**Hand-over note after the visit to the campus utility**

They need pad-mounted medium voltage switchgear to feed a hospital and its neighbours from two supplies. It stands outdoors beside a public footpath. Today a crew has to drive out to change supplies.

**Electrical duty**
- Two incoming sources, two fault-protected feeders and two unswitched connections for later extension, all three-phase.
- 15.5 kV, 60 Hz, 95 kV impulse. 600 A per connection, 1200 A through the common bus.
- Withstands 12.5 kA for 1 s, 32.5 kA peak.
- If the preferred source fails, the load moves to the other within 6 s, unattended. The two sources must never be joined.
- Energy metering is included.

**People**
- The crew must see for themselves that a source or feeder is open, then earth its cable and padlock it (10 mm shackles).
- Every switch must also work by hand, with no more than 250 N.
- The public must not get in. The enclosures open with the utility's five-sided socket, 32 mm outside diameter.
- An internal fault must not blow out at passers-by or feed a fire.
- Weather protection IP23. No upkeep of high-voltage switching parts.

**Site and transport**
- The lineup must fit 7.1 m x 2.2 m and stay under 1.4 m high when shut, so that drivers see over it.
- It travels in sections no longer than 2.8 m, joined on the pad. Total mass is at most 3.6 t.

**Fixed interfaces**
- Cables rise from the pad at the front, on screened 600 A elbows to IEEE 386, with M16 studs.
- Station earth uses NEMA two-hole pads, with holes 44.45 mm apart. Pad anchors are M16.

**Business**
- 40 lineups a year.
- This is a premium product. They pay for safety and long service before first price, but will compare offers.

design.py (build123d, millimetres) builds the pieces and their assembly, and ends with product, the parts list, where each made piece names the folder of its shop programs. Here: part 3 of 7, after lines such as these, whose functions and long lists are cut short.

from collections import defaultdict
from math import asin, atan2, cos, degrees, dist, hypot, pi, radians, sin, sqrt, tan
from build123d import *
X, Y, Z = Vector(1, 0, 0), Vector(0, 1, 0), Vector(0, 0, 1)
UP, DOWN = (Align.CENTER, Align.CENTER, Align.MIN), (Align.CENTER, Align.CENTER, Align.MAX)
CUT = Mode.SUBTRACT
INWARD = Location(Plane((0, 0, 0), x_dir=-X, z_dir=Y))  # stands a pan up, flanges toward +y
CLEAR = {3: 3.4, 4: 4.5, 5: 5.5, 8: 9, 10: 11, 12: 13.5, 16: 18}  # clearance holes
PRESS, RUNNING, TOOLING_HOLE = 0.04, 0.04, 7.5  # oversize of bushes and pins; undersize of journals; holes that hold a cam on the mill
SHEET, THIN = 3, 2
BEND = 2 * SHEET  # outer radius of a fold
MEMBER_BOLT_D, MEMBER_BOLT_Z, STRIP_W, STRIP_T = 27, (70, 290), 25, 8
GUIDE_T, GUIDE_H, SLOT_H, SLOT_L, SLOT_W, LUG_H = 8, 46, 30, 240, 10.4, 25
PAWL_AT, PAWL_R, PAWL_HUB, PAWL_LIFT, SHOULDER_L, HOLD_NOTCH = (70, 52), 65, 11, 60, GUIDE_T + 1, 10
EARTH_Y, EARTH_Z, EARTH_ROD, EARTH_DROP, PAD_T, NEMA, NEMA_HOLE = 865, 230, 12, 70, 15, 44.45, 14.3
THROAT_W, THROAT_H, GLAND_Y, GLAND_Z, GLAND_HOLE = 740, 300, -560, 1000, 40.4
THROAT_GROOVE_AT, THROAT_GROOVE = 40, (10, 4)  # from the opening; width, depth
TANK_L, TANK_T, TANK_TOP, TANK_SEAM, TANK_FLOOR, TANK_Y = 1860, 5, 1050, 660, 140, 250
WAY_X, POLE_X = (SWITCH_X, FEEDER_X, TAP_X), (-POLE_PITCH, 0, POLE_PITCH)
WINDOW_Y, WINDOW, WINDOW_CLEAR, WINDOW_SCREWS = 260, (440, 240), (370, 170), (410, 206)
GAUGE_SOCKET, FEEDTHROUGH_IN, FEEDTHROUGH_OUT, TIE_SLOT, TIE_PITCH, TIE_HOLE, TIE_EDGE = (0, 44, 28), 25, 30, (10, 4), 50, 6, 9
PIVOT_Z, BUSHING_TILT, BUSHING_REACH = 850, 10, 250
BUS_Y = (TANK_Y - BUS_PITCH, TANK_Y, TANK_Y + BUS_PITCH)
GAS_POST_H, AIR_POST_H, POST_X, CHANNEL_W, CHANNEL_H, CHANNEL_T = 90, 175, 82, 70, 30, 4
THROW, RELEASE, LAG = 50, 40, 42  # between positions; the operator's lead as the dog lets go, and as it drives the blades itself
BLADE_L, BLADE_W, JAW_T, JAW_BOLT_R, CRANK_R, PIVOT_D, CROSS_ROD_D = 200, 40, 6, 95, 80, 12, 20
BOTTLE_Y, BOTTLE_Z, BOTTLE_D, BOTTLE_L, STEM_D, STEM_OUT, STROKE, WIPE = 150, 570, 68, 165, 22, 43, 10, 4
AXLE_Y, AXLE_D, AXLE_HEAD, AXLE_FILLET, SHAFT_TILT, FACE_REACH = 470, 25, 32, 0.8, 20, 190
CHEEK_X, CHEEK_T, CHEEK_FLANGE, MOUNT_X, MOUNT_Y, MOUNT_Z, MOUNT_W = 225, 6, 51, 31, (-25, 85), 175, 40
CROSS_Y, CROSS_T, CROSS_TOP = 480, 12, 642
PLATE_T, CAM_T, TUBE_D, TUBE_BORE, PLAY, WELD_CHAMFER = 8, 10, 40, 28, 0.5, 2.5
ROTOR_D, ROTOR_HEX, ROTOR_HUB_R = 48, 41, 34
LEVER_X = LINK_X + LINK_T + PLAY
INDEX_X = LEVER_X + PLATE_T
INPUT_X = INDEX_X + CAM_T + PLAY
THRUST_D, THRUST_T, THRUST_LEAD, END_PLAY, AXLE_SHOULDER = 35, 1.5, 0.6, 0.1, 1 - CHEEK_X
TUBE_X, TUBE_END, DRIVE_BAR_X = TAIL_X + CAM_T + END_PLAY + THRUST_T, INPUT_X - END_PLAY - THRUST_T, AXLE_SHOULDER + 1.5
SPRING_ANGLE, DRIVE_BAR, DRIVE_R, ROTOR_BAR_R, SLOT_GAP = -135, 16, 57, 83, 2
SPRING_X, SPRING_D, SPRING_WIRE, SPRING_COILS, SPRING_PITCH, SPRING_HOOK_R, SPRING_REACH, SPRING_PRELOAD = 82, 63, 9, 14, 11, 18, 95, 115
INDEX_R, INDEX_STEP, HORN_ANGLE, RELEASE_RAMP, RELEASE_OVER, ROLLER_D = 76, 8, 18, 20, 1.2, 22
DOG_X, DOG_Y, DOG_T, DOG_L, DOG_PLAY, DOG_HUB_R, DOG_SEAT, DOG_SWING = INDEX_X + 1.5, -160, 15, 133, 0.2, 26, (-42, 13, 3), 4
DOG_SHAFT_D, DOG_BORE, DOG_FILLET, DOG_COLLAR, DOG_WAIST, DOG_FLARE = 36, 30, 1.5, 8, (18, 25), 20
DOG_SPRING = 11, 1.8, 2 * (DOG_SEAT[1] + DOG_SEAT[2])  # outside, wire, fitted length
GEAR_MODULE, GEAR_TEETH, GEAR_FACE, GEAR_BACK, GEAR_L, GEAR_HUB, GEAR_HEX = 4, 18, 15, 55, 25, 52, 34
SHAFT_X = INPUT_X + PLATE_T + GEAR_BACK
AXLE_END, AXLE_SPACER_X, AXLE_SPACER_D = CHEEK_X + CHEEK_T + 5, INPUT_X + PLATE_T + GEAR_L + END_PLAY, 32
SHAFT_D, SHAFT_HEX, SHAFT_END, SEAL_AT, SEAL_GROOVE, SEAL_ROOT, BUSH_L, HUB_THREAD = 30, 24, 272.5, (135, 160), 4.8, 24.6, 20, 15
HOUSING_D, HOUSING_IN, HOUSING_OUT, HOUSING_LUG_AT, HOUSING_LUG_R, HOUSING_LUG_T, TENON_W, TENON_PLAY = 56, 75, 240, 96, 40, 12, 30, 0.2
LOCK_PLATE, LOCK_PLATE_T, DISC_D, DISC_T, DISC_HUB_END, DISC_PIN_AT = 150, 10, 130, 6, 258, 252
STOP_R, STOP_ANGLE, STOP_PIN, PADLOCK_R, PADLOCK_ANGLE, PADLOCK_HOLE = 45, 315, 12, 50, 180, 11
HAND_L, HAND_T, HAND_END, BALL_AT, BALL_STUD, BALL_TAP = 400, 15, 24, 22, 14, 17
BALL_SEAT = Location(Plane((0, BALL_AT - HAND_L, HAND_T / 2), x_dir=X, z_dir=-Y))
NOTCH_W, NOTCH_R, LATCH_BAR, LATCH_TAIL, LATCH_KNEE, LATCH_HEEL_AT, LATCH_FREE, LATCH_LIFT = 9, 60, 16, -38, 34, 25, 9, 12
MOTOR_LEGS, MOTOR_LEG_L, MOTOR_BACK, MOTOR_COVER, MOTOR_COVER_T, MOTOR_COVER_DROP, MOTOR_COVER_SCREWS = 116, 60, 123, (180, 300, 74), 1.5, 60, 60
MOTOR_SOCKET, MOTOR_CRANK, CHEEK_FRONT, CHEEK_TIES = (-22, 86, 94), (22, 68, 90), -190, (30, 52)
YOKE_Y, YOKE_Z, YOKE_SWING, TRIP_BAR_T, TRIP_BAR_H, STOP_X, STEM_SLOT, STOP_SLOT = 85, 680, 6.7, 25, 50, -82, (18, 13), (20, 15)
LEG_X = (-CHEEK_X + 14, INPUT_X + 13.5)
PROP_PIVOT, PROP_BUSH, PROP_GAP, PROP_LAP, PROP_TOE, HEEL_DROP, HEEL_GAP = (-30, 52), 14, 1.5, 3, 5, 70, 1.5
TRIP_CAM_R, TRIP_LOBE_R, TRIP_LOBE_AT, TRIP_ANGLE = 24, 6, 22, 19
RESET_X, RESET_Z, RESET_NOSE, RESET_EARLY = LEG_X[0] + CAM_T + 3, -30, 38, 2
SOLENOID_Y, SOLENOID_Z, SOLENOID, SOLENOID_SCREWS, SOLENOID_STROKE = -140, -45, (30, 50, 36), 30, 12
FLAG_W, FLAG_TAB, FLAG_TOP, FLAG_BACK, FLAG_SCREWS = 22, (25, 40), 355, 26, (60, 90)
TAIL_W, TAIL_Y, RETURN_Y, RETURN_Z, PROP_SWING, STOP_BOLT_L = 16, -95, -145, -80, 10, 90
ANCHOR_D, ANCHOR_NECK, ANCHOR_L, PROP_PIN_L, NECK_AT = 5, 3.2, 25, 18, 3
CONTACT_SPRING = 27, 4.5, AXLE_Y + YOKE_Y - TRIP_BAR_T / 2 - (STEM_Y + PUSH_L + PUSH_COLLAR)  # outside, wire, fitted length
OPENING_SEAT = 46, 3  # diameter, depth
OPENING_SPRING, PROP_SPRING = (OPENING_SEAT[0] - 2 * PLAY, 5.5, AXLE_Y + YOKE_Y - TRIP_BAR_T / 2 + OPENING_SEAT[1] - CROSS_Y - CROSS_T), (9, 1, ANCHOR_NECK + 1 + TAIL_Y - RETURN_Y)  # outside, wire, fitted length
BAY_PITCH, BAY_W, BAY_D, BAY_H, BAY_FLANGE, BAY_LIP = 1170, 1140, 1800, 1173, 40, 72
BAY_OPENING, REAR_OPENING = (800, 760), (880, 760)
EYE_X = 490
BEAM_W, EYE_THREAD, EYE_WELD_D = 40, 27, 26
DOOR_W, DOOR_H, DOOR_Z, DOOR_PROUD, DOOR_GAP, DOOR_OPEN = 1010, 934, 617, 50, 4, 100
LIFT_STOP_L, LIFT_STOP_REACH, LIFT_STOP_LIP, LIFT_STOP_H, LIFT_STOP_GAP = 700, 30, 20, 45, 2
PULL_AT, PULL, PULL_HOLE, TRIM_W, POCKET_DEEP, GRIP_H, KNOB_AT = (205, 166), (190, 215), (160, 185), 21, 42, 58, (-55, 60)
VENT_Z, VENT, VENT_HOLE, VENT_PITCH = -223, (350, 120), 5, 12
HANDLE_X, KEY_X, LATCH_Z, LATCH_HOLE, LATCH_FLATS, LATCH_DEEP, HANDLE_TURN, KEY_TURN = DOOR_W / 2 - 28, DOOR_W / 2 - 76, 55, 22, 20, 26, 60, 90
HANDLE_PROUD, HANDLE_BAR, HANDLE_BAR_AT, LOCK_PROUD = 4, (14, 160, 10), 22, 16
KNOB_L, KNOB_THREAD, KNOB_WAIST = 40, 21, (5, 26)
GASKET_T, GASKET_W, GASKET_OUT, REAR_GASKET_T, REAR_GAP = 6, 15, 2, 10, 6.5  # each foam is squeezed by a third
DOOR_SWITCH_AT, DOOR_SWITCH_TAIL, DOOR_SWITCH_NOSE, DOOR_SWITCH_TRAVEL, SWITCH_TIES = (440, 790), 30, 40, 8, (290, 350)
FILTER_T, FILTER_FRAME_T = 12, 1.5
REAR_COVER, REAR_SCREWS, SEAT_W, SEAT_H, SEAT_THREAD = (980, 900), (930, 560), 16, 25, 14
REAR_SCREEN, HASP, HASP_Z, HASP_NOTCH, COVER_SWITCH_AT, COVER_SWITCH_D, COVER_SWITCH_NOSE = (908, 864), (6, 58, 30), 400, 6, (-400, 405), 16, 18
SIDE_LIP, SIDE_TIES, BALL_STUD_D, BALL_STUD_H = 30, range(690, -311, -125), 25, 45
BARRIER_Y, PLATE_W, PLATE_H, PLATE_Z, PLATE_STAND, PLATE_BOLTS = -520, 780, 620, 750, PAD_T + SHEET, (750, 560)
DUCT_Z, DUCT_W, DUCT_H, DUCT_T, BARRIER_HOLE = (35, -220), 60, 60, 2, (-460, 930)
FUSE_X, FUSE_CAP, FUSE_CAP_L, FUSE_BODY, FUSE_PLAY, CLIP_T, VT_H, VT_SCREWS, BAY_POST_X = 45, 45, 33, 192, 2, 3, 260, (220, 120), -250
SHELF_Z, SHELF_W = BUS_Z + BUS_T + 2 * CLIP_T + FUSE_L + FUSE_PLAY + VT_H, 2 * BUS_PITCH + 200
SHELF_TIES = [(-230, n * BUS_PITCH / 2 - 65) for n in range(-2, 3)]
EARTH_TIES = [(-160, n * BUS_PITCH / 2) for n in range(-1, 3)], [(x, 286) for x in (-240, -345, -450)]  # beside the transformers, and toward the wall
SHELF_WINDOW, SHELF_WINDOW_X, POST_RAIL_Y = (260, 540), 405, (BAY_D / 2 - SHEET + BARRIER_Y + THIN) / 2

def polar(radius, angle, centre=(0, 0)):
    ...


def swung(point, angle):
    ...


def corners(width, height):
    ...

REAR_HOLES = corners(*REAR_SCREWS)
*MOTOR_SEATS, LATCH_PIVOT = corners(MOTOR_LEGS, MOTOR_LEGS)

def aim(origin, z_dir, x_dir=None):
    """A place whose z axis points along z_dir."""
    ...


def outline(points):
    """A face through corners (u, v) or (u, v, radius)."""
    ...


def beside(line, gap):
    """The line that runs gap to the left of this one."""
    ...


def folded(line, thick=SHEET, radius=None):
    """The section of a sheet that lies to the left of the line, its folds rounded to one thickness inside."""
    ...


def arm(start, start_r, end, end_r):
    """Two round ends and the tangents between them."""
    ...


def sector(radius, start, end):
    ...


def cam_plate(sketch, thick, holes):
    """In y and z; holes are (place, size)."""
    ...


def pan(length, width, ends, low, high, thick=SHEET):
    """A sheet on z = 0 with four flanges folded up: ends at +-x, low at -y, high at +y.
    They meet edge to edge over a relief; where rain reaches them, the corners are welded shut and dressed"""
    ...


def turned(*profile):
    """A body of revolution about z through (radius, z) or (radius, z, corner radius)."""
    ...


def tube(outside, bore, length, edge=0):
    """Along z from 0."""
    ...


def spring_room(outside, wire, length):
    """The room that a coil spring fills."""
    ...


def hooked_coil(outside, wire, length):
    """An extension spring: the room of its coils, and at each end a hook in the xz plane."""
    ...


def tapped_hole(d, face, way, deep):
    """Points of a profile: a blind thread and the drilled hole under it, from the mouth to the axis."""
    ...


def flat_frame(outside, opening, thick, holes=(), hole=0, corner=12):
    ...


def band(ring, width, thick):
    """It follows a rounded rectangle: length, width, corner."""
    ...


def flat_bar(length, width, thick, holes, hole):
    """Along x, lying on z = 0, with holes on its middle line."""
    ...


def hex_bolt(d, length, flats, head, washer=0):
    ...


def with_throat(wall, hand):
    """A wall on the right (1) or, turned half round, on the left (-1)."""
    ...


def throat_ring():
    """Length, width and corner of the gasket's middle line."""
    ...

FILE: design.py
def make_thrust_bush():
    """A wrapped bush, ISO 3547; its flange stands on z = 0."""
    with BuildPart() as bush:
        Cylinder(TUBE_BORE / 2, BUSH_L, align=DOWN)
        chamfer(bush.edges().filter_by(GeomType.CIRCLE).sort_by(Axis.Z)[0], THRUST_LEAD, THRUST_LEAD * tan(radians(20)), reference=bush.faces().filter_by(GeomType.CYLINDER)[0])
        Cylinder(THRUST_D / 2, THRUST_T, align=UP)
        Cylinder(AXLE_D / 2, 3 * BUSH_L, mode=CUT)
        fillet(bush.edges().filter_by(GeomType.CIRCLE).group_by(Axis.Z)[-1].sort_by(SortBy.RADIUS)[0], 0.9 * THRUST_T)  # the bend
        with Locations((0, -THRUST_D / 2, 0)):
            Box(0.1 + 0.008 * TUBE_BORE, THRUST_D, 3 * BUSH_L, mode=CUT)  # the joint
    return bush.part


def rotor_tube_blank():
    length, seat, skin = TUBE_END - TUBE_X, TUBE_BORE / 2, ROTOR_D / 2
    end = [(seat - 0.5, BUSH_L + 1), (seat, BUSH_L + 1), (seat, THRUST_T), (seat + THRUST_T, 0), (skin - 0.5, 0), (skin, 0.5)]
    return turned(*end, *((r, length - z) for r, z in end[::-1]))


def rotor_hexagon():
    with BuildSketch() as seat:
        RegularPolygon(ROTOR_HEX / 2 - 0.03, 6, major_radius=False)
    return seat.sketch


def make_rotor_tube():
    """The drive spring's arbor. A flanged bush is pressed into each end; the spring lever and the index cam sit on its hexagon."""
    with BuildPart() as hollow:
        add(rotor_tube_blank())
        with BuildSketch(Plane.XY.offset(LEVER_X - TUBE_X)):
            Circle(ROTOR_D)
            add(rotor_hexagon(), mode=CUT)
        extrude(amount=TUBE_END - LEVER_X, mode=CUT)
    return hollow.part


def bar_section(side=DRIVE_BAR, lag=0):
    """The square drive bar, wound so far from the rotor."""
    with BuildSketch() as square:
        with PolarLocations(DRIVE_R, 1, SPRING_ANGLE + lag):
            Rectangle(side, side)
    return square.sketch


def drive_slot():
    """The drive bar winds the spring in it, either way. It is shorter than a throw: if the blades stick, the bar meets its end and the operator breaks them loose, or stalls."""
    half = DRIVE_BAR / 2
    (inner, inner_ends), (outer, outer_ends) = ((polar(hypot(r, half), SPRING_ANGLE), [swung((r, s * half), SPRING_ANGLE + s * LAG) for s in (-1, 1)])
                                                for r in (DRIVE_R - half - SLOT_GAP, DRIVE_R + half + SLOT_GAP))
    with BuildSketch() as slot:
        with BuildLine():
            ThreePointArc(inner_ends[0], inner, inner_ends[1])
            ThreePointArc(outer_ends[0], outer, outer_ends[1])
            for ends in zip(inner_ends, outer_ends):
                Line(*ends)
        make_face()
        fillet(slot.vertices(), SLOT_GAP)
    return slot.sketch


def crank_lever(hexagon):
    """A crank for one drive link, and a fan that carries the rotor bar outside the drive bar's slot."""
    seat = polar(ROTOR_BAR_R, SPRING_ANGLE)
    with BuildPart() as lever:
        with BuildSketch(Plane.YZ):
            add(arm((0, 0), ROTOR_HUB_R, (0, CRANK_R), 16))
            add(sector(ROTOR_BAR_R, SPRING_ANGLE - LAG - 25, SPRING_ANGLE + LAG + 25))
            with Locations(seat):
                Circle(DRIVE_BAR)
            add(drive_slot(), mode=CUT)
            if hexagon:
                RegularPolygon(ROTOR_HEX / 2, 6, major_radius=False, mode=CUT)
            else:
                Circle(ROTOR_D / 2 + 0.1, mode=CUT)
            for place, d in (((0, CRANK_R), 8), (seat, DRIVE_BAR + 0.1)):
                with Locations(place):
                    Circle(d / 2, mode=CUT)
        extrude(amount=PLATE_T)
    return lever.part


def make_rotor_lever():
    return crank_lever(False)


def make_spring_lever():
    """Goes on after the drive spring."""
    return crank_lever(True)


def make_rotor_bar():
    return tube(DRIVE_BAR, 0, 2 * INDEX_X)


def make_drive_bar():
    """Square, so that it carries the far leg's torque from the tail arm to the winding arm."""
    with BuildPart() as bar:
        Box(DRIVE_BAR, DRIVE_BAR, INPUT_X + PLATE_T - DRIVE_BAR_X, align=UP)
    return bar.part


def spring_hook():
    """The centre of the bend by which the first leg, along +x, leaves the drive spring's coils."""
    aside = (DRIVE_BAR + SPRING_WIRE) / 2 - SPRING_HOOK_R
    return sqrt((SPRING_D / 2 + SPRING_HOOK_R) ** 2 - aside**2), aside


def make_drive_spring():
    """A torsion spring whose crossed legs pinch the rotor bar and the drive bar with 48 N m; a throw either way winds it tighter, to 66 N m."""
    reach, aside = spring_hook()
    wound = (SPRING_COILS + atan2(aside, reach) / pi) * SPRING_PITCH
    with BuildPart() as spring:
        with BuildLine():
            leg = Line((SPRING_REACH, aside + SPRING_HOOK_R), (reach, aside + SPRING_HOOK_R))
            TangentArc(leg @ 1, polar(SPRING_D / 2, degrees(atan2(aside, reach))), tangent=leg % 1)
        with BuildSketch(leg ^ 0):
            Circle(SPRING_WIRE / 2)
        sweep()
        add(Pos(0, 0, -wound) * Rot(180, 0, 0) * spring.part)
        add(Pos(0, 0, -wound - SPRING_WIRE / 2 - 0.1) * spring_room(SPRING_D + SPRING_WIRE + 0.2, SPRING_WIRE + 0.2, wound + SPRING_WIRE + 0.2))
    return spring.part


def nose_angle(radius, reach=DOG_L):
    """Where the upper dog's nose stands round the axle when it rides at this radius."""
    return 90 + degrees(asin((reach**2 - radius**2 - DOG_Y**2) / (2 * DOG_Y * radius)))


def make_index_cam():
    """Two staircases, one for each dog. At every position one dog bars each way; lifted over one step, it stops the rotor at the next."""
    with BuildPart() as cam:
        with BuildSketch(Plane.YZ):
            with BuildLine():
                start = 180
                for i, pose in enumerate((-THROW, 0, THROW)):
                    low, high = (INDEX_R + n * INDEX_STEP for n in (i, i + 1))
                    tread = CenterArc((0, 0), low, start, nose_angle(low, DOG_L + DOG_PLAY) - pose - start)
                    start = nose_angle(high, DOG_L + DOG_PLAY) - pose
                    Line(tread @ 1, polar(high, start))
                horn = CenterArc((0, 0), high, start, -HORN_ANGLE)
                Line(horn @ 1, ((horn @ 1).X, 0))
                mirror(about=Plane.XZ)
            make_face()
            RegularPolygon(ROTOR_HEX / 2, 6, major_radius=False, mode=CUT)
            add(drive_slot(), mode=CUT)
        extrude(amount=CAM_T)
    return cam.part


def dog_lean(pose):
    """The upper dog's angle as it rests on the winding arm."""
    radius = INDEX_R + INDEX_STEP * (1 + pose / THROW) + RELEASE_OVER
    return degrees(asin(polar(radius, nose_angle(radius))[1] / DOG_L))


def dog_blank():
    """The upper dog about its pivot, as it lies in the open position."""
    lean, (seat, gap, _) = dog_lean(0), DOG_SEAT
    body = [(0, -12), (DOG_L - 20, 7), (DOG_L, 0), polar(DOG_L, DOG_SWING), (DOG_L - 8, 26), (DOG_L - 30, 28), (0, 12)]
    with BuildPart() as dog:
        with BuildSketch(Plane.YZ):
            Circle(DOG_HUB_R)
            add(outline([swung(point, lean) for point in body]))
            add(outline([(0, gap), (-DOG_HUB_R, DOG_HUB_R + 2, 10), (seat - 12, DOG_HUB_R, 4), (seat - 12, gap)]))
            Circle(DOG_BORE / 2, mode=CUT)
        extrude(amount=DOG_T)
    return dog.part


def make_dog():
    """Two are halved into each other like a clothes peg, with the dog spring seated between their tails."""
    with BuildPart() as dog:
        add(dog_blank())
        with Locations(aim((DOG_T / 2, 0, 0), X)):
            Cylinder(DOG_HUB_R + 2, DOG_T, align=UP, mode=CUT)
        with Locations((DOG_T / 2, *DOG_SEAT[:2])):
            Cylinder(6, DOG_SEAT[2], align=UP, mode=CUT)
        chamfer(dog.faces().sort_by(Axis.X)[0].inner_wires()[0].edges(), DOG_FILLET)
    return dog.part


def make_dog_spring():
    return spring_room(*DOG_SPRING)


def dog_shaft_blank(stock=0):
    """Stock is left on the journals and the collar for grinding."""
    skin, journal, shoulder, end = (DOG_SHAFT_D - RUNNING) / 2 + stock, (DOG_BORE - RUNNING) / 2 + stock, DOG_X - PLAY / 2, CHEEK_X + CHEEK_T + PLAY / 2
    start, collar, edge = DOG_COLLAR / 2 - CHEEK_X, shoulder - DOG_COLLAR, 1 + stock
    thin, thick = (d / 2 for d in DOG_WAIST)
    early, late = (stock * DOG_FLARE / (skin - stock - r) for r in (thin, thick))
    waist = (skin, start - early), (thin, start + DOG_FLARE, DOG_FLARE), (thick, collar - DOG_FLARE, 2 * DOG_FLARE), (skin, collar + late)
    return turned((0, -AXLE_END), (skin - edge, -AXLE_END), (skin, edge - AXLE_END), *waist, (skin, shoulder), (journal, shoulder, DOG_FILLET - stock), (journal, end - edge), (journal - edge, end),
                  *tapped_hole(8, end, -1, HUB_THREAD))


def make_dog_shaft():
    """Hardened and tempered. Its long tapered waist is the buffer spring that, with the axle, stops the rotor; the dogs sit on its thick end, against a filleted collar."""
    return dog_shaft_blank()


def make_dog_spacer():
    """It stands clear of the shaft as that bends."""
    return tube(DOG_SHAFT_D, DOG_BORE + 1, CHEEK_X - DOG_X - DOG_T - PLAY / 2)


def make_winding_arm():
    """Carries the drive bar. Its ramps lift the dog ahead over the index cam's step 10 degrees before the end of each throw,
    so that the rotor overtakes it and the spring brakes the blades for the rest of their way."""
    early = THROW - RELEASE - RELEASE_RAMP * RELEASE_OVER / INDEX_STEP
    with BuildPart() as crank:
        with BuildSketch(Plane.YZ):
            with BuildLine():
                start = 180
                for i, pose in enumerate((0, THROW)):
                    low, high = (INDEX_R + n * INDEX_STEP + RELEASE_OVER for n in (i, i + 1))
                    top = nose_angle(high) - pose + early
                    rest = CenterArc((0, 0), low, start, top + RELEASE_RAMP - start)
                    ThreePointArc(rest @ 1, polar((low + high) / 2, top + RELEASE_RAMP / 2), polar(high, top))
                    start = top
                dwell = CenterArc((0, 0), high, start, -HORN_ANGLE / 2 - early)
                Line(dwell @ 1, ((dwell @ 1).X, 0))
                mirror(about=Plane.XZ)
            make_face()
            Circle(TUBE_D / 2 + 0.1, mode=CUT)
            add(bar_section(DRIVE_BAR + 0.3), mode=CUT)
        extrude(amount=PLATE_T)
    return crank.part


def prop_line():
    """From the prop's pivot to the latched yoke's roller: its angle and length, and how far along it the axle lies."""
    lean = degrees(atan2(-PROP_PIVOT[1], YOKE_Y - PROP_GAP - PROP_PIVOT[0]))
    return lean, dist(PROP_PIVOT, (YOKE_Y - PROP_GAP, 0)), -swung(PROP_PIVOT, -lean)[0]


def make_tail_arm():
    """Steadies the drive bar's far end on the axle. On a feeder its lobe lifts the prop between closed and open, so that the bottles break the load while the blades are still held shut."""
    with BuildPart() as tail:
        with BuildSketch(Plane.YZ):
            add(arm((0, 0), TRIP_CAM_R, polar(DRIVE_R, SPRING_ANGLE), DRIVE_BAR + 3))
            with PolarLocations(TRIP_LOBE_AT, 1, prop_line()[0] + 90 + TRIP_ANGLE):
                Circle(TRIP_LOBE_R)
            Circle(AXLE_D / 2 + 0.05, mode=CUT)
            add(bar_section(DRIVE_BAR + 0.3), mode=CUT)
        extrude(amount=CAM_T)
        chamfer(tail.faces().sort_by(Axis.X)[0].edges().filter_by(lambda edge: edge.is_closed), AXLE_FILLET)
    return tail.part


def make_reset_cam():
    """Turns with the blades. Once they are half open it shuts the tripped bottles again, and from the open position on it holds the yoke clear of the prop."""
    high, top = hypot(YOKE_Y, RESET_Z) - ROLLER_D / 2, degrees(atan2(RESET_Z, YOKE_Y)) + RESET_EARLY
    nose = polar(high - RESET_NOSE, top)
    with BuildSketch() as cam:
        with BuildLine():
            ramp = CenterArc(nose, RESET_NOSE, top + 150, -150)
            dwell = CenterArc((0, 0), high, top, -THROW - 7)
            Polyline(dwell @ 1, (0, 0), ramp @ 0)
        make_face()
        Circle(ROTOR_HUB_R)
    return cam_plate(cam.sketch, CAM_T, [((0, 0), ROTOR_D + 0.2), *((polar(55, top - a), TOOLING_HOLE) for a in (0, 40))])


def make_input_sleeve():
    """Turns on the axle; the winding arm is welded to it and the gear sits on its hexagon."""
    with BuildPart() as sleeve:
        Cylinder(TUBE_D / 2, PLATE_T, align=UP)
        with BuildSketch():
            RegularPolygon(GEAR_HEX / 2 - 0.03, 6, major_radius=False)
        extrude(amount=PLATE_T + GEAR_L)
        Hole(TUBE_BORE / 2)
        chamfer(sleeve.edges().filter_by(GeomType.CIRCLE).sort_by(Axis.Z)[-1], 0.5)
        chamfer(sleeve.faces().sort_by(Axis.Z)[0].outer_wire().edges(), WELD_CHAMFER)  # the weld is dressed flush
    return sleeve.part


def make_axle_spacer():
    """Its wide end keeps the gear on the sleeve. It is faced on assembly, to leave the whole stack 0.4 of end play."""
    length, bore, skin = CHEEK_X - AXLE_SPACER_X, AXLE_D / 2 + 0.1, AXLE_SPACER_D / 2
    return turned((bore, 0), (TUBE_D / 2, 0), (TUBE_D / 2, 4), (skin, 4), (skin, length), (bore, length))


def make_mitre_gear():
    """Straight bevel teeth; the cone's apex is the origin and a tooth lies on +x."""
    pitch_r, m = GEAR_MODULE * GEAR_TEETH / 2, GEAR_MODULE
    toe, lean = 1 - GEAR_FACE / (pitch_r * sqrt(2)), sqrt(0.5)
    root = (pitch_r - 1.25 * m * lean, pitch_r + 1.25 * m * lean)
    half = pi * m / 4 - 0.1
    flank = [(-1.4 * m, half + 0.15 * m), (-0.6 * m, half + 0.13 * m), (0, half), (0.5 * m, half - 0.19 * m), (m, half - 0.44 * m)]
    sections = [Plane((k * pitch_r, 0, k * pitch_r), x_dir=(1, 0, -1), z_dir=(1, 0, 1)) * outline([(k * h, k * w) for h, w in flank + [(h, -w) for h, w in flank[::-1]]]) for k in (toe + 0.005, 0.995)]
    with BuildPart() as tooth:
        loft(sections, ruled=True)
    with BuildPart() as gear:
        front = GEAR_BACK - GEAR_L
        add(turned((0, front), (2 * toe * pitch_r - front, front), (toe * root[0], toe * root[1]), root, (GEAR_HUB / 2, 2 * pitch_r - GEAR_HUB / 2), (GEAR_HUB / 2, GEAR_BACK), (0, GEAR_BACK)))
        with PolarLocations(0, GEAR_TEETH):
            add(tooth.part)
        with BuildSketch():
            RegularPolygon(GEAR_HEX / 2, 6, major_radius=False)
        extrude(amount=GEAR_BACK, mode=CUT)
    return gear.part


def shaft_blank():
    """The operating shaft as turned."""
    r, collar, foot, half = (SHAFT_D - RUNNING) / 2, HOUSING_IN - 0.2, GEAR_BACK - GEAR_L + PLAY, SEAL_GROOVE / 2
    grooves = [p for z in SEAL_AT for p in ((r, z - half), (SEAL_ROOT / 2, z - half), (SEAL_ROOT / 2, z + half), (r, z + half))]
    return turned(*tapped_hole(8, foot, 1, HUB_THREAD)[::-1], (GEAR_HEX / 2 - 0.5, foot), (TUBE_D / 2, foot + 1.5), (TUBE_D / 2, GEAR_BACK), (21, GEAR_BACK), (21, collar), (r, collar), *grooves,
                  (r, SHAFT_END - 2), (SHAFT_HEX / 2 - 0.5, SHAFT_END), *tapped_hole(8, SHAFT_END, -1, HUB_THREAD))


def shaft_hexagons():
    """The seats of the gear and of the disc, each at its shoulder and facing its end."""
    with BuildSketch(Plane.XY.offset(GEAR_BACK).reverse()) as gear:
        RegularPolygon(GEAR_HEX / 2 - 0.03, 6, major_radius=False, rotation=-180 / GEAR_TEETH)
    with BuildSketch(Plane.XY.offset(HOUSING_OUT + PLAY)) as disc:
        RegularPolygon(SHAFT_HEX / 2 - 0.03, 6, major_radius=False)
    return gear.sketch.face(), disc.sketch.face()


def make_operating_shaft():
    """Goes in from the gas side, so that pressure seats its collar; two O-rings seal it in series."""
    hexagons = shaft_hexagons()
    with BuildPart() as shaft:
        add(shaft_blank())
        for hexagon in hexagons:
            extrude(Face(Wire.make_circle(SHAFT_D, Plane(hexagon)), [hexagon.outer_wire()]), amount=2 * GEAR_L, mode=CUT)
        with Locations(aim((0, 0, DISC_PIN_AT), Y)):
            Hole(3)
    return shaft.part


def make_shaft_o_ring():
    with BuildPart() as ring:
        Torus(14.05, 1.75)
    return ring.part


def make_seal_housing():
    """The lock plate's weld lies in its chamfer, and is dressed flush."""
    skin, seat, land, length = HOUSING_D / 2, SHAFT_D / 2 + 2, SHAFT_D / 2 + 0.1, HOUSING_OUT - HOUSING_IN
    return turned((seat, 1.5), (seat + 0.5, 0), (skin, 0), (skin, length - WELD_CHAMFER), (skin - WELD_CHAMFER, length), (seat + 0.5, length),
                  (seat, length - 1.5), (seat, length - BUSH_L), (land, length - BUSH_L), (land, BUSH_L + 3), (land + 1, BUSH_L), (seat, BUSH_L))


def make_housing_lug():
    """Steadies the seal housing's inner end against the gears' thrust: its tenon lies in the cheek's notch. A fixture sets it from the mechanism pad for welding."""
    shoulder = CHEEK_X - SHAFT_X - TENON_PLAY
    with BuildPart() as lug:
        with BuildSketch():
            Circle(HOUSING_LUG_R)
            Rectangle(shoulder, TENON_W + 2 * HOUSING_LUG_T, align=(Align.MAX, Align.CENTER))
            Rectangle(shoulder + CHEEK_T + 2, TENON_W, align=(Align.MAX, Align.CENTER))
            Circle(HOUSING_D / 2 + 0.1, mode=CUT)
        extrude(amount=HOUSING_LUG_T)
    return lug.part


def make_lock_plate():
    """Carries the stop pin, the position latch and a motor operator. Its edge is cut back beside the padlock's hole, for the shackle."""
    with BuildPart() as plate:
        with BuildSketch():
            RectangleRounded(LOCK_PLATE, LOCK_PLATE, 15)
            with PolarLocations(DISC_D / 2 + 20, 1, PADLOCK_ANGLE):
                RectangleRounded(40, 70, 10, mode=CUT)
            for d, places in ((HOUSING_D + 0.2, [(0, 0)]), (STOP_PIN, [polar(STOP_R, STOP_ANGLE)]), (8, [*MOTOR_SEATS, LATCH_PIVOT]), (PADLOCK_HOLE, [polar(PADLOCK_R, PADLOCK_ANGLE)])):
                with Locations(*places):
                    Circle(d / 2, mode=CUT)
        extrude(amount=-LOCK_PLATE_T)
    return plate.part


def latch_notches():
    """A long one from closed to open, and one for earthed."""
    with BuildSketch() as notches:
        add(sector(NOTCH_R + NOTCH_W, 90, 90 + THROW))
        add(sector(NOTCH_R - PLAY, 90, 90 + THROW), mode=CUT)
        with PolarLocations(NOTCH_R + NOTCH_W / 2, 3, 90 - THROW, 2 * THROW, endpoint=True):
            SlotCenterToCenter(NOTCH_W, NOTCH_W)
    return notches.sketch


def make_position_disc():
    """Its slot ends the travel on the stop pin; the lower notch points at the position, the upper ones take the position latch, and each position has a padlock hole beside the lever."""
    foot = HOUSING_OUT + PLAY
    with BuildPart() as disc:
        with BuildSketch():
            Circle(DISC_D / 2)
            SlotArc(Edge.make_three_point_arc(*(polar(STOP_R, STOP_ANGLE + a) for a in (-THROW, 0, THROW))), STOP_PIN + 0.3, mode=CUT)
            with Locations((0, -DISC_D / 2 - 1), *(polar(PADLOCK_R, PADLOCK_ANGLE + a) for a in (-THROW, 0, THROW))):
                Circle(PADLOCK_HOLE / 2, mode=CUT)
            add(latch_notches(), mode=CUT)
        extrude(amount=DISC_T)
        Cylinder(22, DISC_HUB_END - foot, align=UP)
        with BuildSketch():
            RegularPolygon(SHAFT_HEX / 2, 6, major_radius=False)
        extrude(amount=DISC_HUB_END - foot, mode=CUT)
        with Locations(aim((0, 0, DISC_PIN_AT - foot), Y)):
            Hole(3)
    return disc.part


def make_position_latch():
    """Lies in the disc's notches, so that neither lever nor motor can go on from open to earthed, or back, until a hand lifts it; its heel ends the lift. The shaft's axis is its origin."""
    pivot, level = LATCH_PIVOT, (sqrt(DISC_D**2 - NOTCH_W**2) + LATCH_BAR) / 2
    heel = Vector(pivot) + Vector(swung(polar((DISC_D + LATCH_BAR) / 2, LATCH_HEEL_AT, (-pivot[0], -pivot[1])), LATCH_LIFT))
    with BuildPart() as latch:
        with BuildSketch():
            add(arm(pivot, PAWL_HUB, (heel.X, heel.Y), LATCH_BAR / 2))
            add(arm(pivot, PAWL_HUB, (LATCH_KNEE, level), LATCH_BAR / 2))
            add(arm((LATCH_TAIL, level), LATCH_BAR / 2, (LATCH_KNEE, level), LATCH_BAR / 2))
            with Locations((0, NOTCH_R)):
                Rectangle(NOTCH_W - 2 * PLAY, level - NOTCH_R, align=(Align.CENTER, Align.MIN))
            with Locations(pivot):
                Circle(5.1, mode=CUT)
        extrude(amount=GUIDE_T)
    return latch.part


def lever_blank():
    with BuildPart() as lever:
        with BuildSketch():
            add(arm((0, 0), 25, (0, -HAND_L), HAND_END / 2))
            RegularPolygon(SHAFT_HEX / 2 + 0.1, 6, major_radius=False, mode=CUT)
            with Locations((0, -HAND_L)):
                Rectangle(2 * HAND_END, 2 * BALL_AT, mode=CUT)
        extrude(amount=HAND_T)
    return lever.part


def make_hand_lever():
    """The knob goes into its end, where the hand's swing can't unscrew it."""
    with BuildPart() as lever:
        add(lever_blank())
        with Locations(BALL_SEAT):
            add(turned((0, 0), *tapped_hole(10, 0, -1, BALL_TAP)), mode=CUT)
    return lever.part


def make_ball_knob():
    with BuildPart() as knob:
        with Locations((0, 0, BALL_AT)):
            Sphere(20)
        Cylinder(9, 8, align=UP)
        Cylinder(5, BALL_STUD, align=DOWN)
    return knob.part


def make_operator_gearmotor():
    """Worm gearbox on three legs, with its motor hanging down; on top are an M23 socket and the worm's hexagon, by which a spanner works the way without power."""
    with BuildPart() as unit:
        with Locations(*MOTOR_SEATS):
            Cylinder(9, MOTOR_LEG_L, align=UP)
        with BuildSketch(Plane.XY.offset(MOTOR_LEG_L)):
            RectangleRounded(MOTOR_LEGS + 24, MOTOR_LEGS + 24, 12)
        extrude(amount=-8)
        with BuildSketch(Plane.XY.offset(MOTOR_LEG_L)):
            RectangleRounded(94, 120, 20)
        extrude(amount=MOTOR_BACK - MOTOR_LEG_L)
        with Locations(aim((MOTOR_CRANK[0], 0, MOTOR_CRANK[2]), -Y)):
            add(turned((0, 50), (22, 50), (22, 74), (31, 74), (31, 195, 5), (0, 195)))
        with Locations(aim(MOTOR_CRANK, Y)):
            add(hex_bolt(20, 10, 17, 18))
        with Locations(aim(MOTOR_SOCKET, Y)):
            Cylinder(11.5, 30, align=DOWN)
            Cylinder(10, 12, align=DOWN, mode=CUT)
            Cylinder(8, 12, align=DOWN)
        with Locations(*MOTOR_SEATS):
            Cylinder(CLEAR[8] / 2, MOTOR_LEG_L, align=UP, mode=CUT)
        Cylinder(20.1, MOTOR_LEG_L + 20, align=UP, mode=CUT)
        with Locations(*((0, s * MOTOR_COVER_SCREWS / 2, MOTOR_BACK) for s in (-1, 1))):
            Cylinder(2.5, 20, mode=CUT)
    return unit.part


def make_operator_output():
    start = DISC_HUB_END + PLAY - HOUSING_OUT
    with BuildPart() as socket:
        with BuildSketch(Plane.XY.offset(start)):
            Circle(20)
        extrude(amount=MOTOR_LEG_L + 20 - start)
        with BuildSketch(Plane.XY.offset(start)):
            RegularPolygon(SHAFT_HEX / 2, 6, major_radius=False)
        extrude(amount=HAND_T, mode=CUT)
    return socket.part


def make_operator_cover():
    wide, high, deep = MOTOR_COVER
    with BuildPart() as cover:
        with Locations((0, -MOTOR_COVER_DROP)):
            add(pan(wide, high, deep, deep, deep, MOTOR_COVER_T))
        with Locations((0, -MOTOR_COVER_SCREWS / 2), (0, MOTOR_COVER_SCREWS / 2)):
            Hole(CLEAR[5] / 2)
        with Locations(*(aim((-x, high / 2 - MOTOR_COVER_DROP, MOTOR_BACK + MOTOR_COVER_T - z), Y) for x, _, z in (MOTOR_SOCKET, MOTOR_CRANK))):
            Cylinder(16, BEND, mode=CUT)
    return cover.part


# ---------------------------------------------------------------- Trip mechanism


def make_yoke_lug():
    """Welded to the cross plate; its origin is the yoke's pivot."""
    foot, top = CROSS_Y + CROSS_T - AXLE_Y - YOKE_Y, CROSS_TOP - YOKE_Z
    with BuildPart() as lug:
        with BuildSketch(Plane.YZ):
            add(outline([(foot, top), (foot, top - 55), (foot + 15, top - 55, 8), (28, 2, 16), (-2, 28, 16)]))
            Circle(PIVOT_D / 2 + 0.05, mode=CUT)
        extrude(amount=CAM_T)
    return lug.part

def make_yoke_leg():
    """Its heel meets the cross plate just past the reset cam's full lift."""
    foot, half, heel = BOTTLE_Z + TRIP_BAR_H / 2 - YOKE_Z, TRIP_BAR_T / 2, CROSS_Y + CROSS_T + HEEL_GAP - AXLE_Y - YOKE_Y
    with BuildPart() as leg:
        with BuildSketch(Plane.YZ):
            add(arm((0, 0), 24, (0, PIVOT_Z - YOKE_Z), 13))
            add(outline([(-23, 0), (heel, 20 - HEEL_DROP, 10), (heel, -HEEL_DROP), (-half - 4, foot), (half, foot), (half, foot - 30), (half + 12, foot - 30, 4), (23, 0)]))
            with Locations((0, 0), (0, PIVOT_Z - YOKE_Z), (0, PIVOT_Z + RESET_Z - YOKE_Z)):
                Circle(5, mode=CUT)
            with Locations(*((0, z) for z in FLAG_SCREWS)):
                Circle(2, mode=CUT)
        extrude(amount=CAM_T)
    return leg.part


def make_trip_flag():
    """Screwed to a yoke leg on x = 0. Its tab hides behind the window's edge while the bottles are shut, and swings into view as they open."""
    tip, level = WINDOW_Y + WINDOW_CLEAR[1] / 2 - AXLE_Y - YOKE_Y, FLAG_TOP - 3 * THIN - FLAG_W / 2
    middle = [(0, FLAG_SCREWS[0] - FLAG_W / 2), (0, FLAG_SCREWS[1] + FLAG_W / 2), (FLAG_BACK, PIVOT_Z - YOKE_Z - ROLLER_D), (FLAG_BACK, level - 70), (FLAG_BACK - 70, level), (tip, level)]
    with BuildPart() as flag:
        with BuildSketch(Plane.YZ):
            add(folded(beside(middle, -FLAG_W / 2), FLAG_W, 10))
            with Locations(*((0, z) for z in FLAG_SCREWS)):
                Circle(CLEAR[4] / 2, mode=CUT)
        extrude(amount=-THIN)
        with BuildSketch(Plane.XZ.offset(-tip)):
            add(folded([(0, level), (0, FLAG_TOP), (-FLAG_TAB[0], FLAG_TOP)], THIN))
        extrude(amount=-FLAG_TAB[1])
    return flag.part


def make_trip_bar():
    """Its slots let it tilt on the three stems and the stop bolt; the seat centres the opening spring."""
    with BuildPart() as bar:
        with BuildSketch():
            Rectangle(-2 * LEG_X[0], TRIP_BAR_H)
            with Locations(*((x, 0) for x in POLE_X)):
                SlotOverall(*STEM_SLOT, rotation=90, mode=CUT)
            with Locations((STOP_X, 0)):
                SlotOverall(*STOP_SLOT, rotation=90, mode=CUT)
        extrude(amount=TRIP_BAR_T)
        with Locations((STOP_X, 0)):
            Cylinder(OPENING_SEAT[0] / 2, OPENING_SEAT[1], align=UP, mode=CUT)
    return bar.part


def make_trip_prop():
    """Stands against the yoke's roller until the solenoid strikes its tail or the tail arm lifts its toe. Its origin is its pivot."""
    lean, reach, toe = prop_line()
    knee, end = (TAIL_Y - PROP_PIVOT[0], -12), (TAIL_Y - PROP_PIVOT[0], RETURN_Z - PROP_PIVOT[1])
    with BuildSketch() as strut:
        with Locations((0, -PROP_LAP)):
            Rectangle(reach, TAIL_W, align=Align.MIN)
        Circle(reach - ROLLER_D / 2, mode=Mode.INTERSECT)
        add(arm((toe, PROP_TOE), PROP_TOE, (toe, -PROP_TOE), PROP_TOE))
    with BuildPart() as prop:
        with BuildSketch(Plane.YZ):
            add(strut.sketch, rotation=lean)
            add(arm((0, 0), TAIL_W, knee, TAIL_W / 2))
            add(arm(knee, TAIL_W / 2, end, TAIL_W / 2))
            for place, d in (((0, 0), PROP_BUSH), (end, ANCHOR_D)):
                with Locations(place):
                    Circle(d / 2, mode=CUT)
        extrude(amount=CAM_T)
    return prop.part


def make_prop_spring():
    return hooked_coil(*PROP_SPRING)


def necked_pin(length):
    """DIN 1469 C, for a spring's hook."""
    r, neck = (ANCHOR_D + PRESS) / 2, length - NECK_AT
    return turned((0, 0), (r - 0.5, 0), (r, 0.5), (r, neck - 0.8), (ANCHOR_NECK / 2, neck - 0.8), (ANCHOR_NECK / 2, neck + 0.8), (r, neck + 0.8), (r, length - 0.5), (r - 0.5, length), (0, length))


def make_opening_spring():
    return spring_room(*OPENING_SPRING)


def make_contact_spring():
    return spring_room(*CONTACT_SPRING)


def make_trip_solenoid():
    """Screwed to the cheek on x = 0; the plunger leaves toward +y."""
    with BuildPart() as solenoid:
        Box(*SOLENOID, align=(Align.MIN, Align.CENTER, Align.CENTER))
        fillet(solenoid.edges().filter_by(Axis.Y), 3)
        with Locations(aim((SOLENOID[0] / 2, 5 - SOLENOID[1] / 2, 0), Y)):
            Cylinder(6.1, SOLENOID[1], align=UP, mode=CUT)
        with Locations(*(aim((0, s * SOLENOID_SCREWS / 2, 0), X) for s in (-1, 1))):
            Cylinder(2, 7, align=UP, mode=CUT)
    return solenoid.part


def make_trip_plunger():
    tail, head = 5 - SOLENOID[1] / 2, TAIL_Y - SOLENOID_Y - TAIL_W / 2
    return turned((0, tail), (6, tail), (6, head - 4), (12, head - 4), (12, head), (0, head))


# ---------------------------------------------------------------- Bay


def bay_frame(opening):
    with BuildPart() as frame:
        add(Pos(0, 0, BAY_H / 2) * INWARD * pan(BAY_W, BAY_H, BAY_FLANGE, BAY_FLANGE, BAY_FLANGE))
        with BuildSketch(Plane.XZ):
            with Locations((0, DOOR_Z)):
                RectangleRounded(*opening, 12)
        extrude(amount=-SHEET, mode=CUT)
    return frame.part


def make_bay_front():
    with BuildPart() as front:
        add(bay_frame(BAY_OPENING))
        with Locations(aim((DOOR_SWITCH_AT[0], 0, DOOR_SWITCH_AT[1]), Y)):
            Hole(LATCH_HOLE / 2 + 0.2)
    return front.part


def make_bay_back():
    with BuildPart() as back:
        add(bay_frame(REAR_OPENING))
        with Locations(aim((-COVER_SWITCH_AT[0], 0, DOOR_Z + COVER_SWITCH_AT[1]), Y)):
            Hole(COVER_SWITCH_D / 2 + 0.1)
        with Locations(aim((0, 0, DOOR_Z - HASP_Z), Y)):
            Hole(2.5)  # tapped for the rear screen's screw
    return back.part


def make_bay_end():
    """Outer face on x = 0; it is butt-welded to the flanges of front and back."""
    half = BAY_D / 2 - BAY_FLANGE
    with BuildPart() as side:
        with BuildSketch(Plane.XZ):
            add(folded([(-BAY_FLANGE - 20, 0), (0, 0), (0, BAY_H), (-BAY_FLANGE, BAY_H), (-BAY_FLANGE, BAY_H - SIDE_LIP)]))
        extrude(amount=half, both=True)
        with BuildSketch(Plane.YZ.offset(-BAY_FLANGE)):
            with Locations(*((-y, BAY_H - SIDE_LIP + TIE_EDGE) for y in SIDE_TIES)):
                SlotOverall(*TIE_SLOT)  # for cable ties
        extrude(amount=SHEET, mode=CUT)
        with Locations(*((5 - BAY_FLANGE, s * (half - 100)) for s in (-1, 1))):
            Cylinder(CLEAR[16] / 2, BEND, mode=CUT)  # anchor holes
        with Locations((0, 0, BAY_H)):
            Box(2 * BAY_FLANGE, BEAM_W + 1, BEND + 2, align=DOWN, mode=CUT)  # the lifting beam drops in
        with Locations((-BAY_FLANGE, 0, BAY_H)):
            Box(2 * BEND, BEAM_W + 1, SIDE_LIP, align=DOWN, mode=CUT)
            with GridLocations(0, -2 * BARRIER_Y - BAY_FLANGE, 1, 2):
                Box(2 * BEND + 2, BAY_FLANGE + 4, SIDE_LIP, align=DOWN, mode=CUT)  # the barrier passes
    return side.part


def make_bay_left_side():
    return with_throat(make_bay_end(), -1)


def make_bay_right_side():
    return with_throat(make_bay_end(), 1)


def make_bay_roof():
    """Drawn upside down. The rim of each hole is seal-welded to the lifting beam and dressed flush"""
    with BuildPart() as roof:
        add(pan(BAY_W + BEND + 1, BAY_D + BEND + 1, BAY_LIP, BAY_LIP, BAY_LIP))
        with Locations((-EYE_X, 0), (EYE_X, 0)):
            Hole(EYE_WELD_D / 2)
    return roof.part


def make_lifting_beam():
    """Its threads are blind, so that no rain passes the eye bolts"""
    with BuildPart() as beam:
        Box(BAY_W - 2 * SHEET, BEAM_W, BEAM_W, align=UP)
        with GridLocations(2 * EYE_X, 0, 2, 1):
            add(turned((0, BEAM_W), *tapped_hole(16, BEAM_W, -1, EYE_THREAD)), mode=CUT)
    return beam.part


def make_eye_bolt():
    """DIN 580 M16."""
    with BuildPart() as bolt:
        add(turned((0, -27), (8, -27), (8, 0), (17.5, 0), (17.5, 5), (10, 12), (0, 12)))
        with Locations(aim((0, 0, 32), Y)):
            Torus(24.5, 7)
    return bolt.part


def make_throat_gasket():
    """Stuck in the groove of the enclosure's throat flange; the bay's side presses it flush"""
    return band(throat_ring(), THROAT_GROOVE[0] - 1, GASKET_T)


def make_cover_nut_strip():
    """Welded on edge to the bay's back; the cover is screwed tight to it, which sets the gasket's squeeze"""
    with BuildPart() as strip:
        Box(REAR_OPENING[1], SEAT_W, SEAT_H, align=UP)
        with GridLocations(REAR_SCREWS[1], 0, 2, 1):
            add(turned((0, SEAT_H), *tapped_hole(8, SEAT_H, -1, SEAT_THREAD)), mode=CUT)
    return strip.part


def make_rear_cover():
    """A pan, drawn on its outer face"""
    with BuildPart() as cover:
        add(pan(*REAR_COVER, *3 * [SHEET + SEAT_H - REAR_GAP]))
        with Locations(*REAR_HOLES):
            Hole(CLEAR[8] / 2)
        with Locations((0, HASP_Z)):
            Box(HASP[0] + 3, HASP[2] + 3, BEND, mode=CUT)
    return cover.part


def make_cover_hasp():
    """Welded to the bay's back along y = 0. The rear screen hangs in its notch, and the utility's padlock goes through it outside the cover"""
    thick, reach, half = HASP[0], HASP[1], HASP[2] / 2
    with BuildPart() as hasp:
        with BuildSketch(Plane.YZ):
            add(outline([(0, -half), (reach, -half, 10), (reach, half, 10), (SHEET + 1, half), (SHEET + 1, half - HASP_NOTCH), (0, half - HASP_NOTCH)]))
            with Locations((reach - half, 0)):
                Circle(PADLOCK_HOLE / 2, mode=CUT)
        extrude(amount=thick / 2, both=True)
    return hasp.part


def make_rear_screen():
    """Still shuts the live bars off when the cover is down; with its screw out, it is lifted off the hasp by its two finger notches"""
    with BuildPart() as screen:
        with BuildSketch(Plane.XZ):
            RectangleRounded(*REAR_SCREEN, 12)
            with Locations((0, HASP_Z + HASP[2] / 2 - HASP_NOTCH)):
                RectangleRounded(HASP[0] + 8, HASP[2] + 2, 3.5, align=(Align.CENTER, Align.MAX), mode=CUT)
            with Locations((COVER_SWITCH_AT[0], COVER_SWITCH_AT[1] - HASP_NOTCH / 2)):
                Circle(COVER_SWITCH_D, mode=CUT)
            with Locations((0, -HASP_Z)):
                SlotOverall(10, CLEAR[5], rotation=90, mode=CUT)
            with GridLocations(REAR_SCREEN[0], 0, 2, 1):
                SlotOverall(100, 20, rotation=90, mode=CUT)
        extrude(amount=-SHEET)
    return screen.part


def make_cover_switch():
    """Snaps into the bay's back, with its shoulder on z = 0"""
    r = COVER_SWITCH_D / 2
    return turned((0, -DOOR_SWITCH_TAIL), (r, -DOOR_SWITCH_TAIL), (r, -10), (r + 0.6, -SHEET - 0.1), (r, -SHEET - 0.1), (r, 0), (r + 2, 0), (r + 2, 3), (r, COVER_SWITCH_NOSE), (4.1, COVER_SWITCH_NOSE), (4.1, -8), (0, -8))


def make_cover_switch_plunger():
    return turned((0, -6), (4, -6), (4, SEAT_H, 2), (0, SEAT_H))


def edge_gasket(width, height, thick):
    """The edge of a pan sinks into it."""
    outside = (width + 2 * GASKET_OUT, height + 2 * GASKET_OUT)
    return flat_frame(outside, [size - 2 * GASKET_W for size in outside], thick, corner=3)


def make_rear_gasket():
    return edge_gasket(*REAR_COVER, REAR_GASKET_T)


def double_d(play=0):
    """A latch barrel's section; the flats keep it from turning in the door"""
    with BuildSketch() as section:
        Circle((LATCH_HOLE + play) / 2)
        Rectangle(LATCH_FLATS + play, 2 * LATCH_HOLE, mode=Mode.INTERSECT)
    return section.sketch


def make_door():
    """A raised pan; its origin is the middle of its outer face."""
    deep, step = DOOR_PROUD - DOOR_GAP, VENT_PITCH * sin(radians(60))
    columns, rows = int(VENT[0] / VENT_PITCH) + 1, int(VENT[1] / step) + 1
    vent = [((i - (columns - 1 - j % 2) / 2) * VENT_PITCH, VENT_Z + (j - (rows - 1) / 2) * step) for j in range(rows) for i in range(columns - j % 2)]
    with BuildPart() as door:
        add(INWARD * pan(DOOR_W, DOOR_H, deep, deep, deep))
        with BuildSketch(Plane.XZ):
            with Locations(PULL_AT):
                RectangleRounded(*PULL_HOLE, 14)
            with Locations((HANDLE_X, LATCH_Z), (KEY_X, LATCH_Z)):
                add(double_d(0.3))
        extrude(amount=-SHEET, mode=CUT)
        with Locations(*(aim((x, 0, z), Y) for x, z in vent)):
            Cylinder(VENT_HOLE / 2, 2 * BEND, mode=CUT)
    return door.part


def make_door_gasket():
    return edge_gasket(DOOR_W, DOOR_H, GASKET_T)


def make_pull_trim():
    """A rounded rubber edging whose collar lines the opening."""
    with BuildPart() as trim:
        with BuildSketch():
            RectangleRounded(*PULL, 28)
        extrude(amount=9)
        with BuildSketch():
            RectangleRounded(*PULL_HOLE, 14)
        extrude(amount=-SHEET)
        with BuildSketch():
            RectangleRounded(PULL[0] - 2 * TRIM_W, PULL[1] - 2 * TRIM_W, 8)
        extrude(amount=9, both=True, mode=CUT)
        fillet(trim.edges().group_by(Axis.Z)[-1], 7)
    return trim.part


def make_pull_pocket():
    return pan(PULL_HOLE[0] + 12, PULL_HOLE[1] + 12, POCKET_DEEP, POCKET_DEEP, POCKET_DEEP, THIN)


def make_pull_grip():
    """Spans the top of the pocket; the fingers hook behind its folded edge."""
    top = PULL_HOLE[1] / 2 + 3
    with BuildPart() as grip:
        with BuildSketch(Plane.YZ):
            add(folded([(0, top), (0, top - 9 - GRIP_H), (14, top - 9 - GRIP_H)], THIN))
        extrude(amount=PULL_HOLE[0] / 2 + 3.5, both=True)
        with Locations(aim((KNOB_AT[0], 0, KNOB_AT[1]), Y)):
            Hole(CLEAR[8] / 2)
    return grip.part


def make_pull_knob():
    foot, head = KNOB_WAIST
    return turned(*tapped_hole(8, 0, 1, KNOB_THREAD)[::-1], (11, 0), (11, foot), (8, foot + 4, 3), (8, head - 5, 3), (14, head), (14, KNOB_L, 4), (0, KNOB_L))


def make_filter_frame():
    """A pocket over the vent; the mat slides in from above"""
    with BuildPart() as frame:
        add(pan(VENT[0] + 40, VENT[1] + 40, *3 * [FILTER_T + FILTER_FRAME_T], FILTER_FRAME_T))
        with Locations((0, VENT[1] / 2 + 20)):
            Box(2 * VENT[0], 4 * FILTER_FRAME_T, 4 * FILTER_T, mode=CUT)
        with BuildSketch():
            RectangleRounded(*VENT, 8)
        extrude(amount=FILTER_FRAME_T, mode=CUT)
    return frame.part


def make_filter_mat():
    return flat_frame((VENT[0] + 36, VENT[1] + 40 - 2 * FILTER_FRAME_T), None, FILTER_T, corner=4)


def latch_barrel(proud):
    with BuildPart() as barrel:
        add(turned((0, 0), (16, 0), (16, proud - 2), (14, proud), (0, proud)))
        extrude(double_d(), amount=-LATCH_DEEP)
        Hole(6.1)
    return barrel.part


def make_handle_barrel():
    return latch_barrel(HANDLE_PROUD)


def make_lock_barrel():
    return latch_barrel(LOCK_PROUD)


def make_handle_hub():
    with BuildPart() as hub:
        add(turned((0, -LATCH_DEEP - 0.2), (6, -LATCH_DEEP - 0.2), (6, HANDLE_PROUD + 0.1), (22, HANDLE_PROUD + 0.1, 5), (22, HANDLE_BAR_AT + 6, 11), (0, HANDLE_BAR_AT + 6)))
        with Locations((0, 0, HANDLE_BAR_AT)):
            Box(HANDLE_BAR[0], HANDLE_BAR[1], HANDLE_BAR[2], align=UP, mode=CUT)
    return hub.part


def make_handle_bar():
    with BuildPart() as bar:
        with BuildSketch():
            SlotOverall(HANDLE_BAR[1], HANDLE_BAR[0], rotation=90)
        extrude(amount=HANDLE_BAR[2])
        fillet(bar.edges().group_by(Axis.Z)[-1], 3)
    return bar.part


def make_lock_plug():
    """With its key in."""
    with BuildPart() as plug:
        add(turned((0, -LATCH_DEEP - 0.2), (6, -LATCH_DEEP - 0.2), (6, LOCK_PROUD + 0.1), (9, LOCK_PROUD + 0.1), (9, LOCK_PROUD + 2), (0, LOCK_PROUD + 2)))
        with BuildSketch(Plane.YZ):
            add(arm((0, LOCK_PROUD + 4), 4, (0, LOCK_PROUD + 22), 11))
            with Locations((0, LOCK_PROUD + 26)):
                Circle(2.5, mode=CUT)
        extrude(amount=1.25, both=True)
    return plug.part


def make_latch_cam():
    """The ramp on its leading edge draws the door into its gasket."""
    with BuildPart() as cam:
        with BuildSketch():
            add(arm((0, 0), 11, (0, -30), 8))
        extrude(amount=-4)
        with BuildSketch(Plane.XZ.offset(15)):
            add(outline([(-2, 0), (10, -3.6), (10, 0)]))
        extrude(amount=25, mode=CUT)
    return cam.part


def make_latch_keeper():
    """Welded to the bay's front; both cams turn in behind its lip"""
    lip = LATCH_DEEP - DOOR_PROUD
    with BuildPart() as keeper:
        with BuildSketch(Plane.YZ):
            add(folded([(0, -85), (0, -52), (lip, -52), (lip, -26)]))
        extrude(amount=(HANDLE_X - KEY_X) / 2 + 11, both=True)
    return keeper.part


def make_door_lift_stop():
    """Welded to the bay's front. The shut door's bottom flange lies under its lip, so that the door comes off its hinges only when open"""
    with BuildPart() as strip:
        with BuildSketch(Plane.YZ):
            add(folded([(-LIFT_STOP_REACH, 0), (-LIFT_STOP_REACH, LIFT_STOP_LIP), (0, LIFT_STOP_LIP), (0, LIFT_STOP_H)]))
        extrude(amount=LIFT_STOP_L / 2, both=True)
    return strip.part


def make_door_switch():
    """Its shoulder lies on z = 0; the terminals are at its tail"""
    thread = LATCH_HOLE / 2
    return turned((0, -DOOR_SWITCH_TAIL), (9, -DOOR_SWITCH_TAIL), (9, -12), (thread, -12), (thread, 0), (15, 0), (15, 3), (9, 5), (8, DOOR_SWITCH_NOSE), (4.1, DOOR_SWITCH_NOSE), (4.1, 8), (0, 8))


def make_door_switch_plunger():
    return turned((0, 10), (4, 10), (4, DOOR_PROUD - SHEET, 2), (0, DOOR_PROUD - SHEET))


def make_barrier():
    """Earthed wall between the controls and the bus"""
    with BuildPart() as barrier:
        add(Pos(0, 0, BAY_H / 2) * INWARD * pan(BAY_W - BEND, BAY_H - BEND - THIN, BAY_FLANGE, BAY_FLANGE, BAY_FLANGE, THIN))
        with Locations(aim((BARRIER_HOLE[0], 0, BARRIER_HOLE[1]), Y)):
            Hole(GLAND_HOLE / 2)
    return barrier.part


def make_plate_bar():
    """Stands the mounting plate off the barrier"""
    return flat_bar(PLATE_BOLTS[1] + 2 * STRIP_W, STRIP_W, PAD_T, (-PLATE_BOLTS[1] / 2, PLATE_BOLTS[1] / 2), 10)


def tie_bridge():
    """Two slots, for a cable that runs along x over the web between them."""
    with BuildSketch() as slots:
        with GridLocations(0, TIE_SLOT[0], 1, 2):
            SlotOverall(*TIE_SLOT)
    return slots.sketch


def make_transformer_shelf():
    with BuildPart() as shelf:
        with BuildSketch(Plane.YZ):
            add(folded([(-SHELF_W / 2, 50), (-SHELF_W / 2, 0), (SHELF_W / 2, 0), (SHELF_W / 2, 50)], CHANNEL_T))
        extrude(amount=BAY_W / 2 - SHEET, both=True)
        with Locations(*((x, y + bus - TANK_Y) for bus in BUS_Y for x, y in corners(*VT_SCREWS))):
            Hole(CLEAR[10] / 2)
        with BuildSketch():
            with Locations(*SHELF_TIES, *EARTH_TIES[0]):
                add(tie_bridge(), rotation=90)
            with Locations(*EARTH_TIES[1]):
                add(tie_bridge())
            with GridLocations(2 * SHELF_WINDOW_X, 0, 2, 1):
                RectangleRounded(*SHELF_WINDOW, 30)
        extrude(amount=CHANNEL_T, mode=CUT)
    return shelf.part
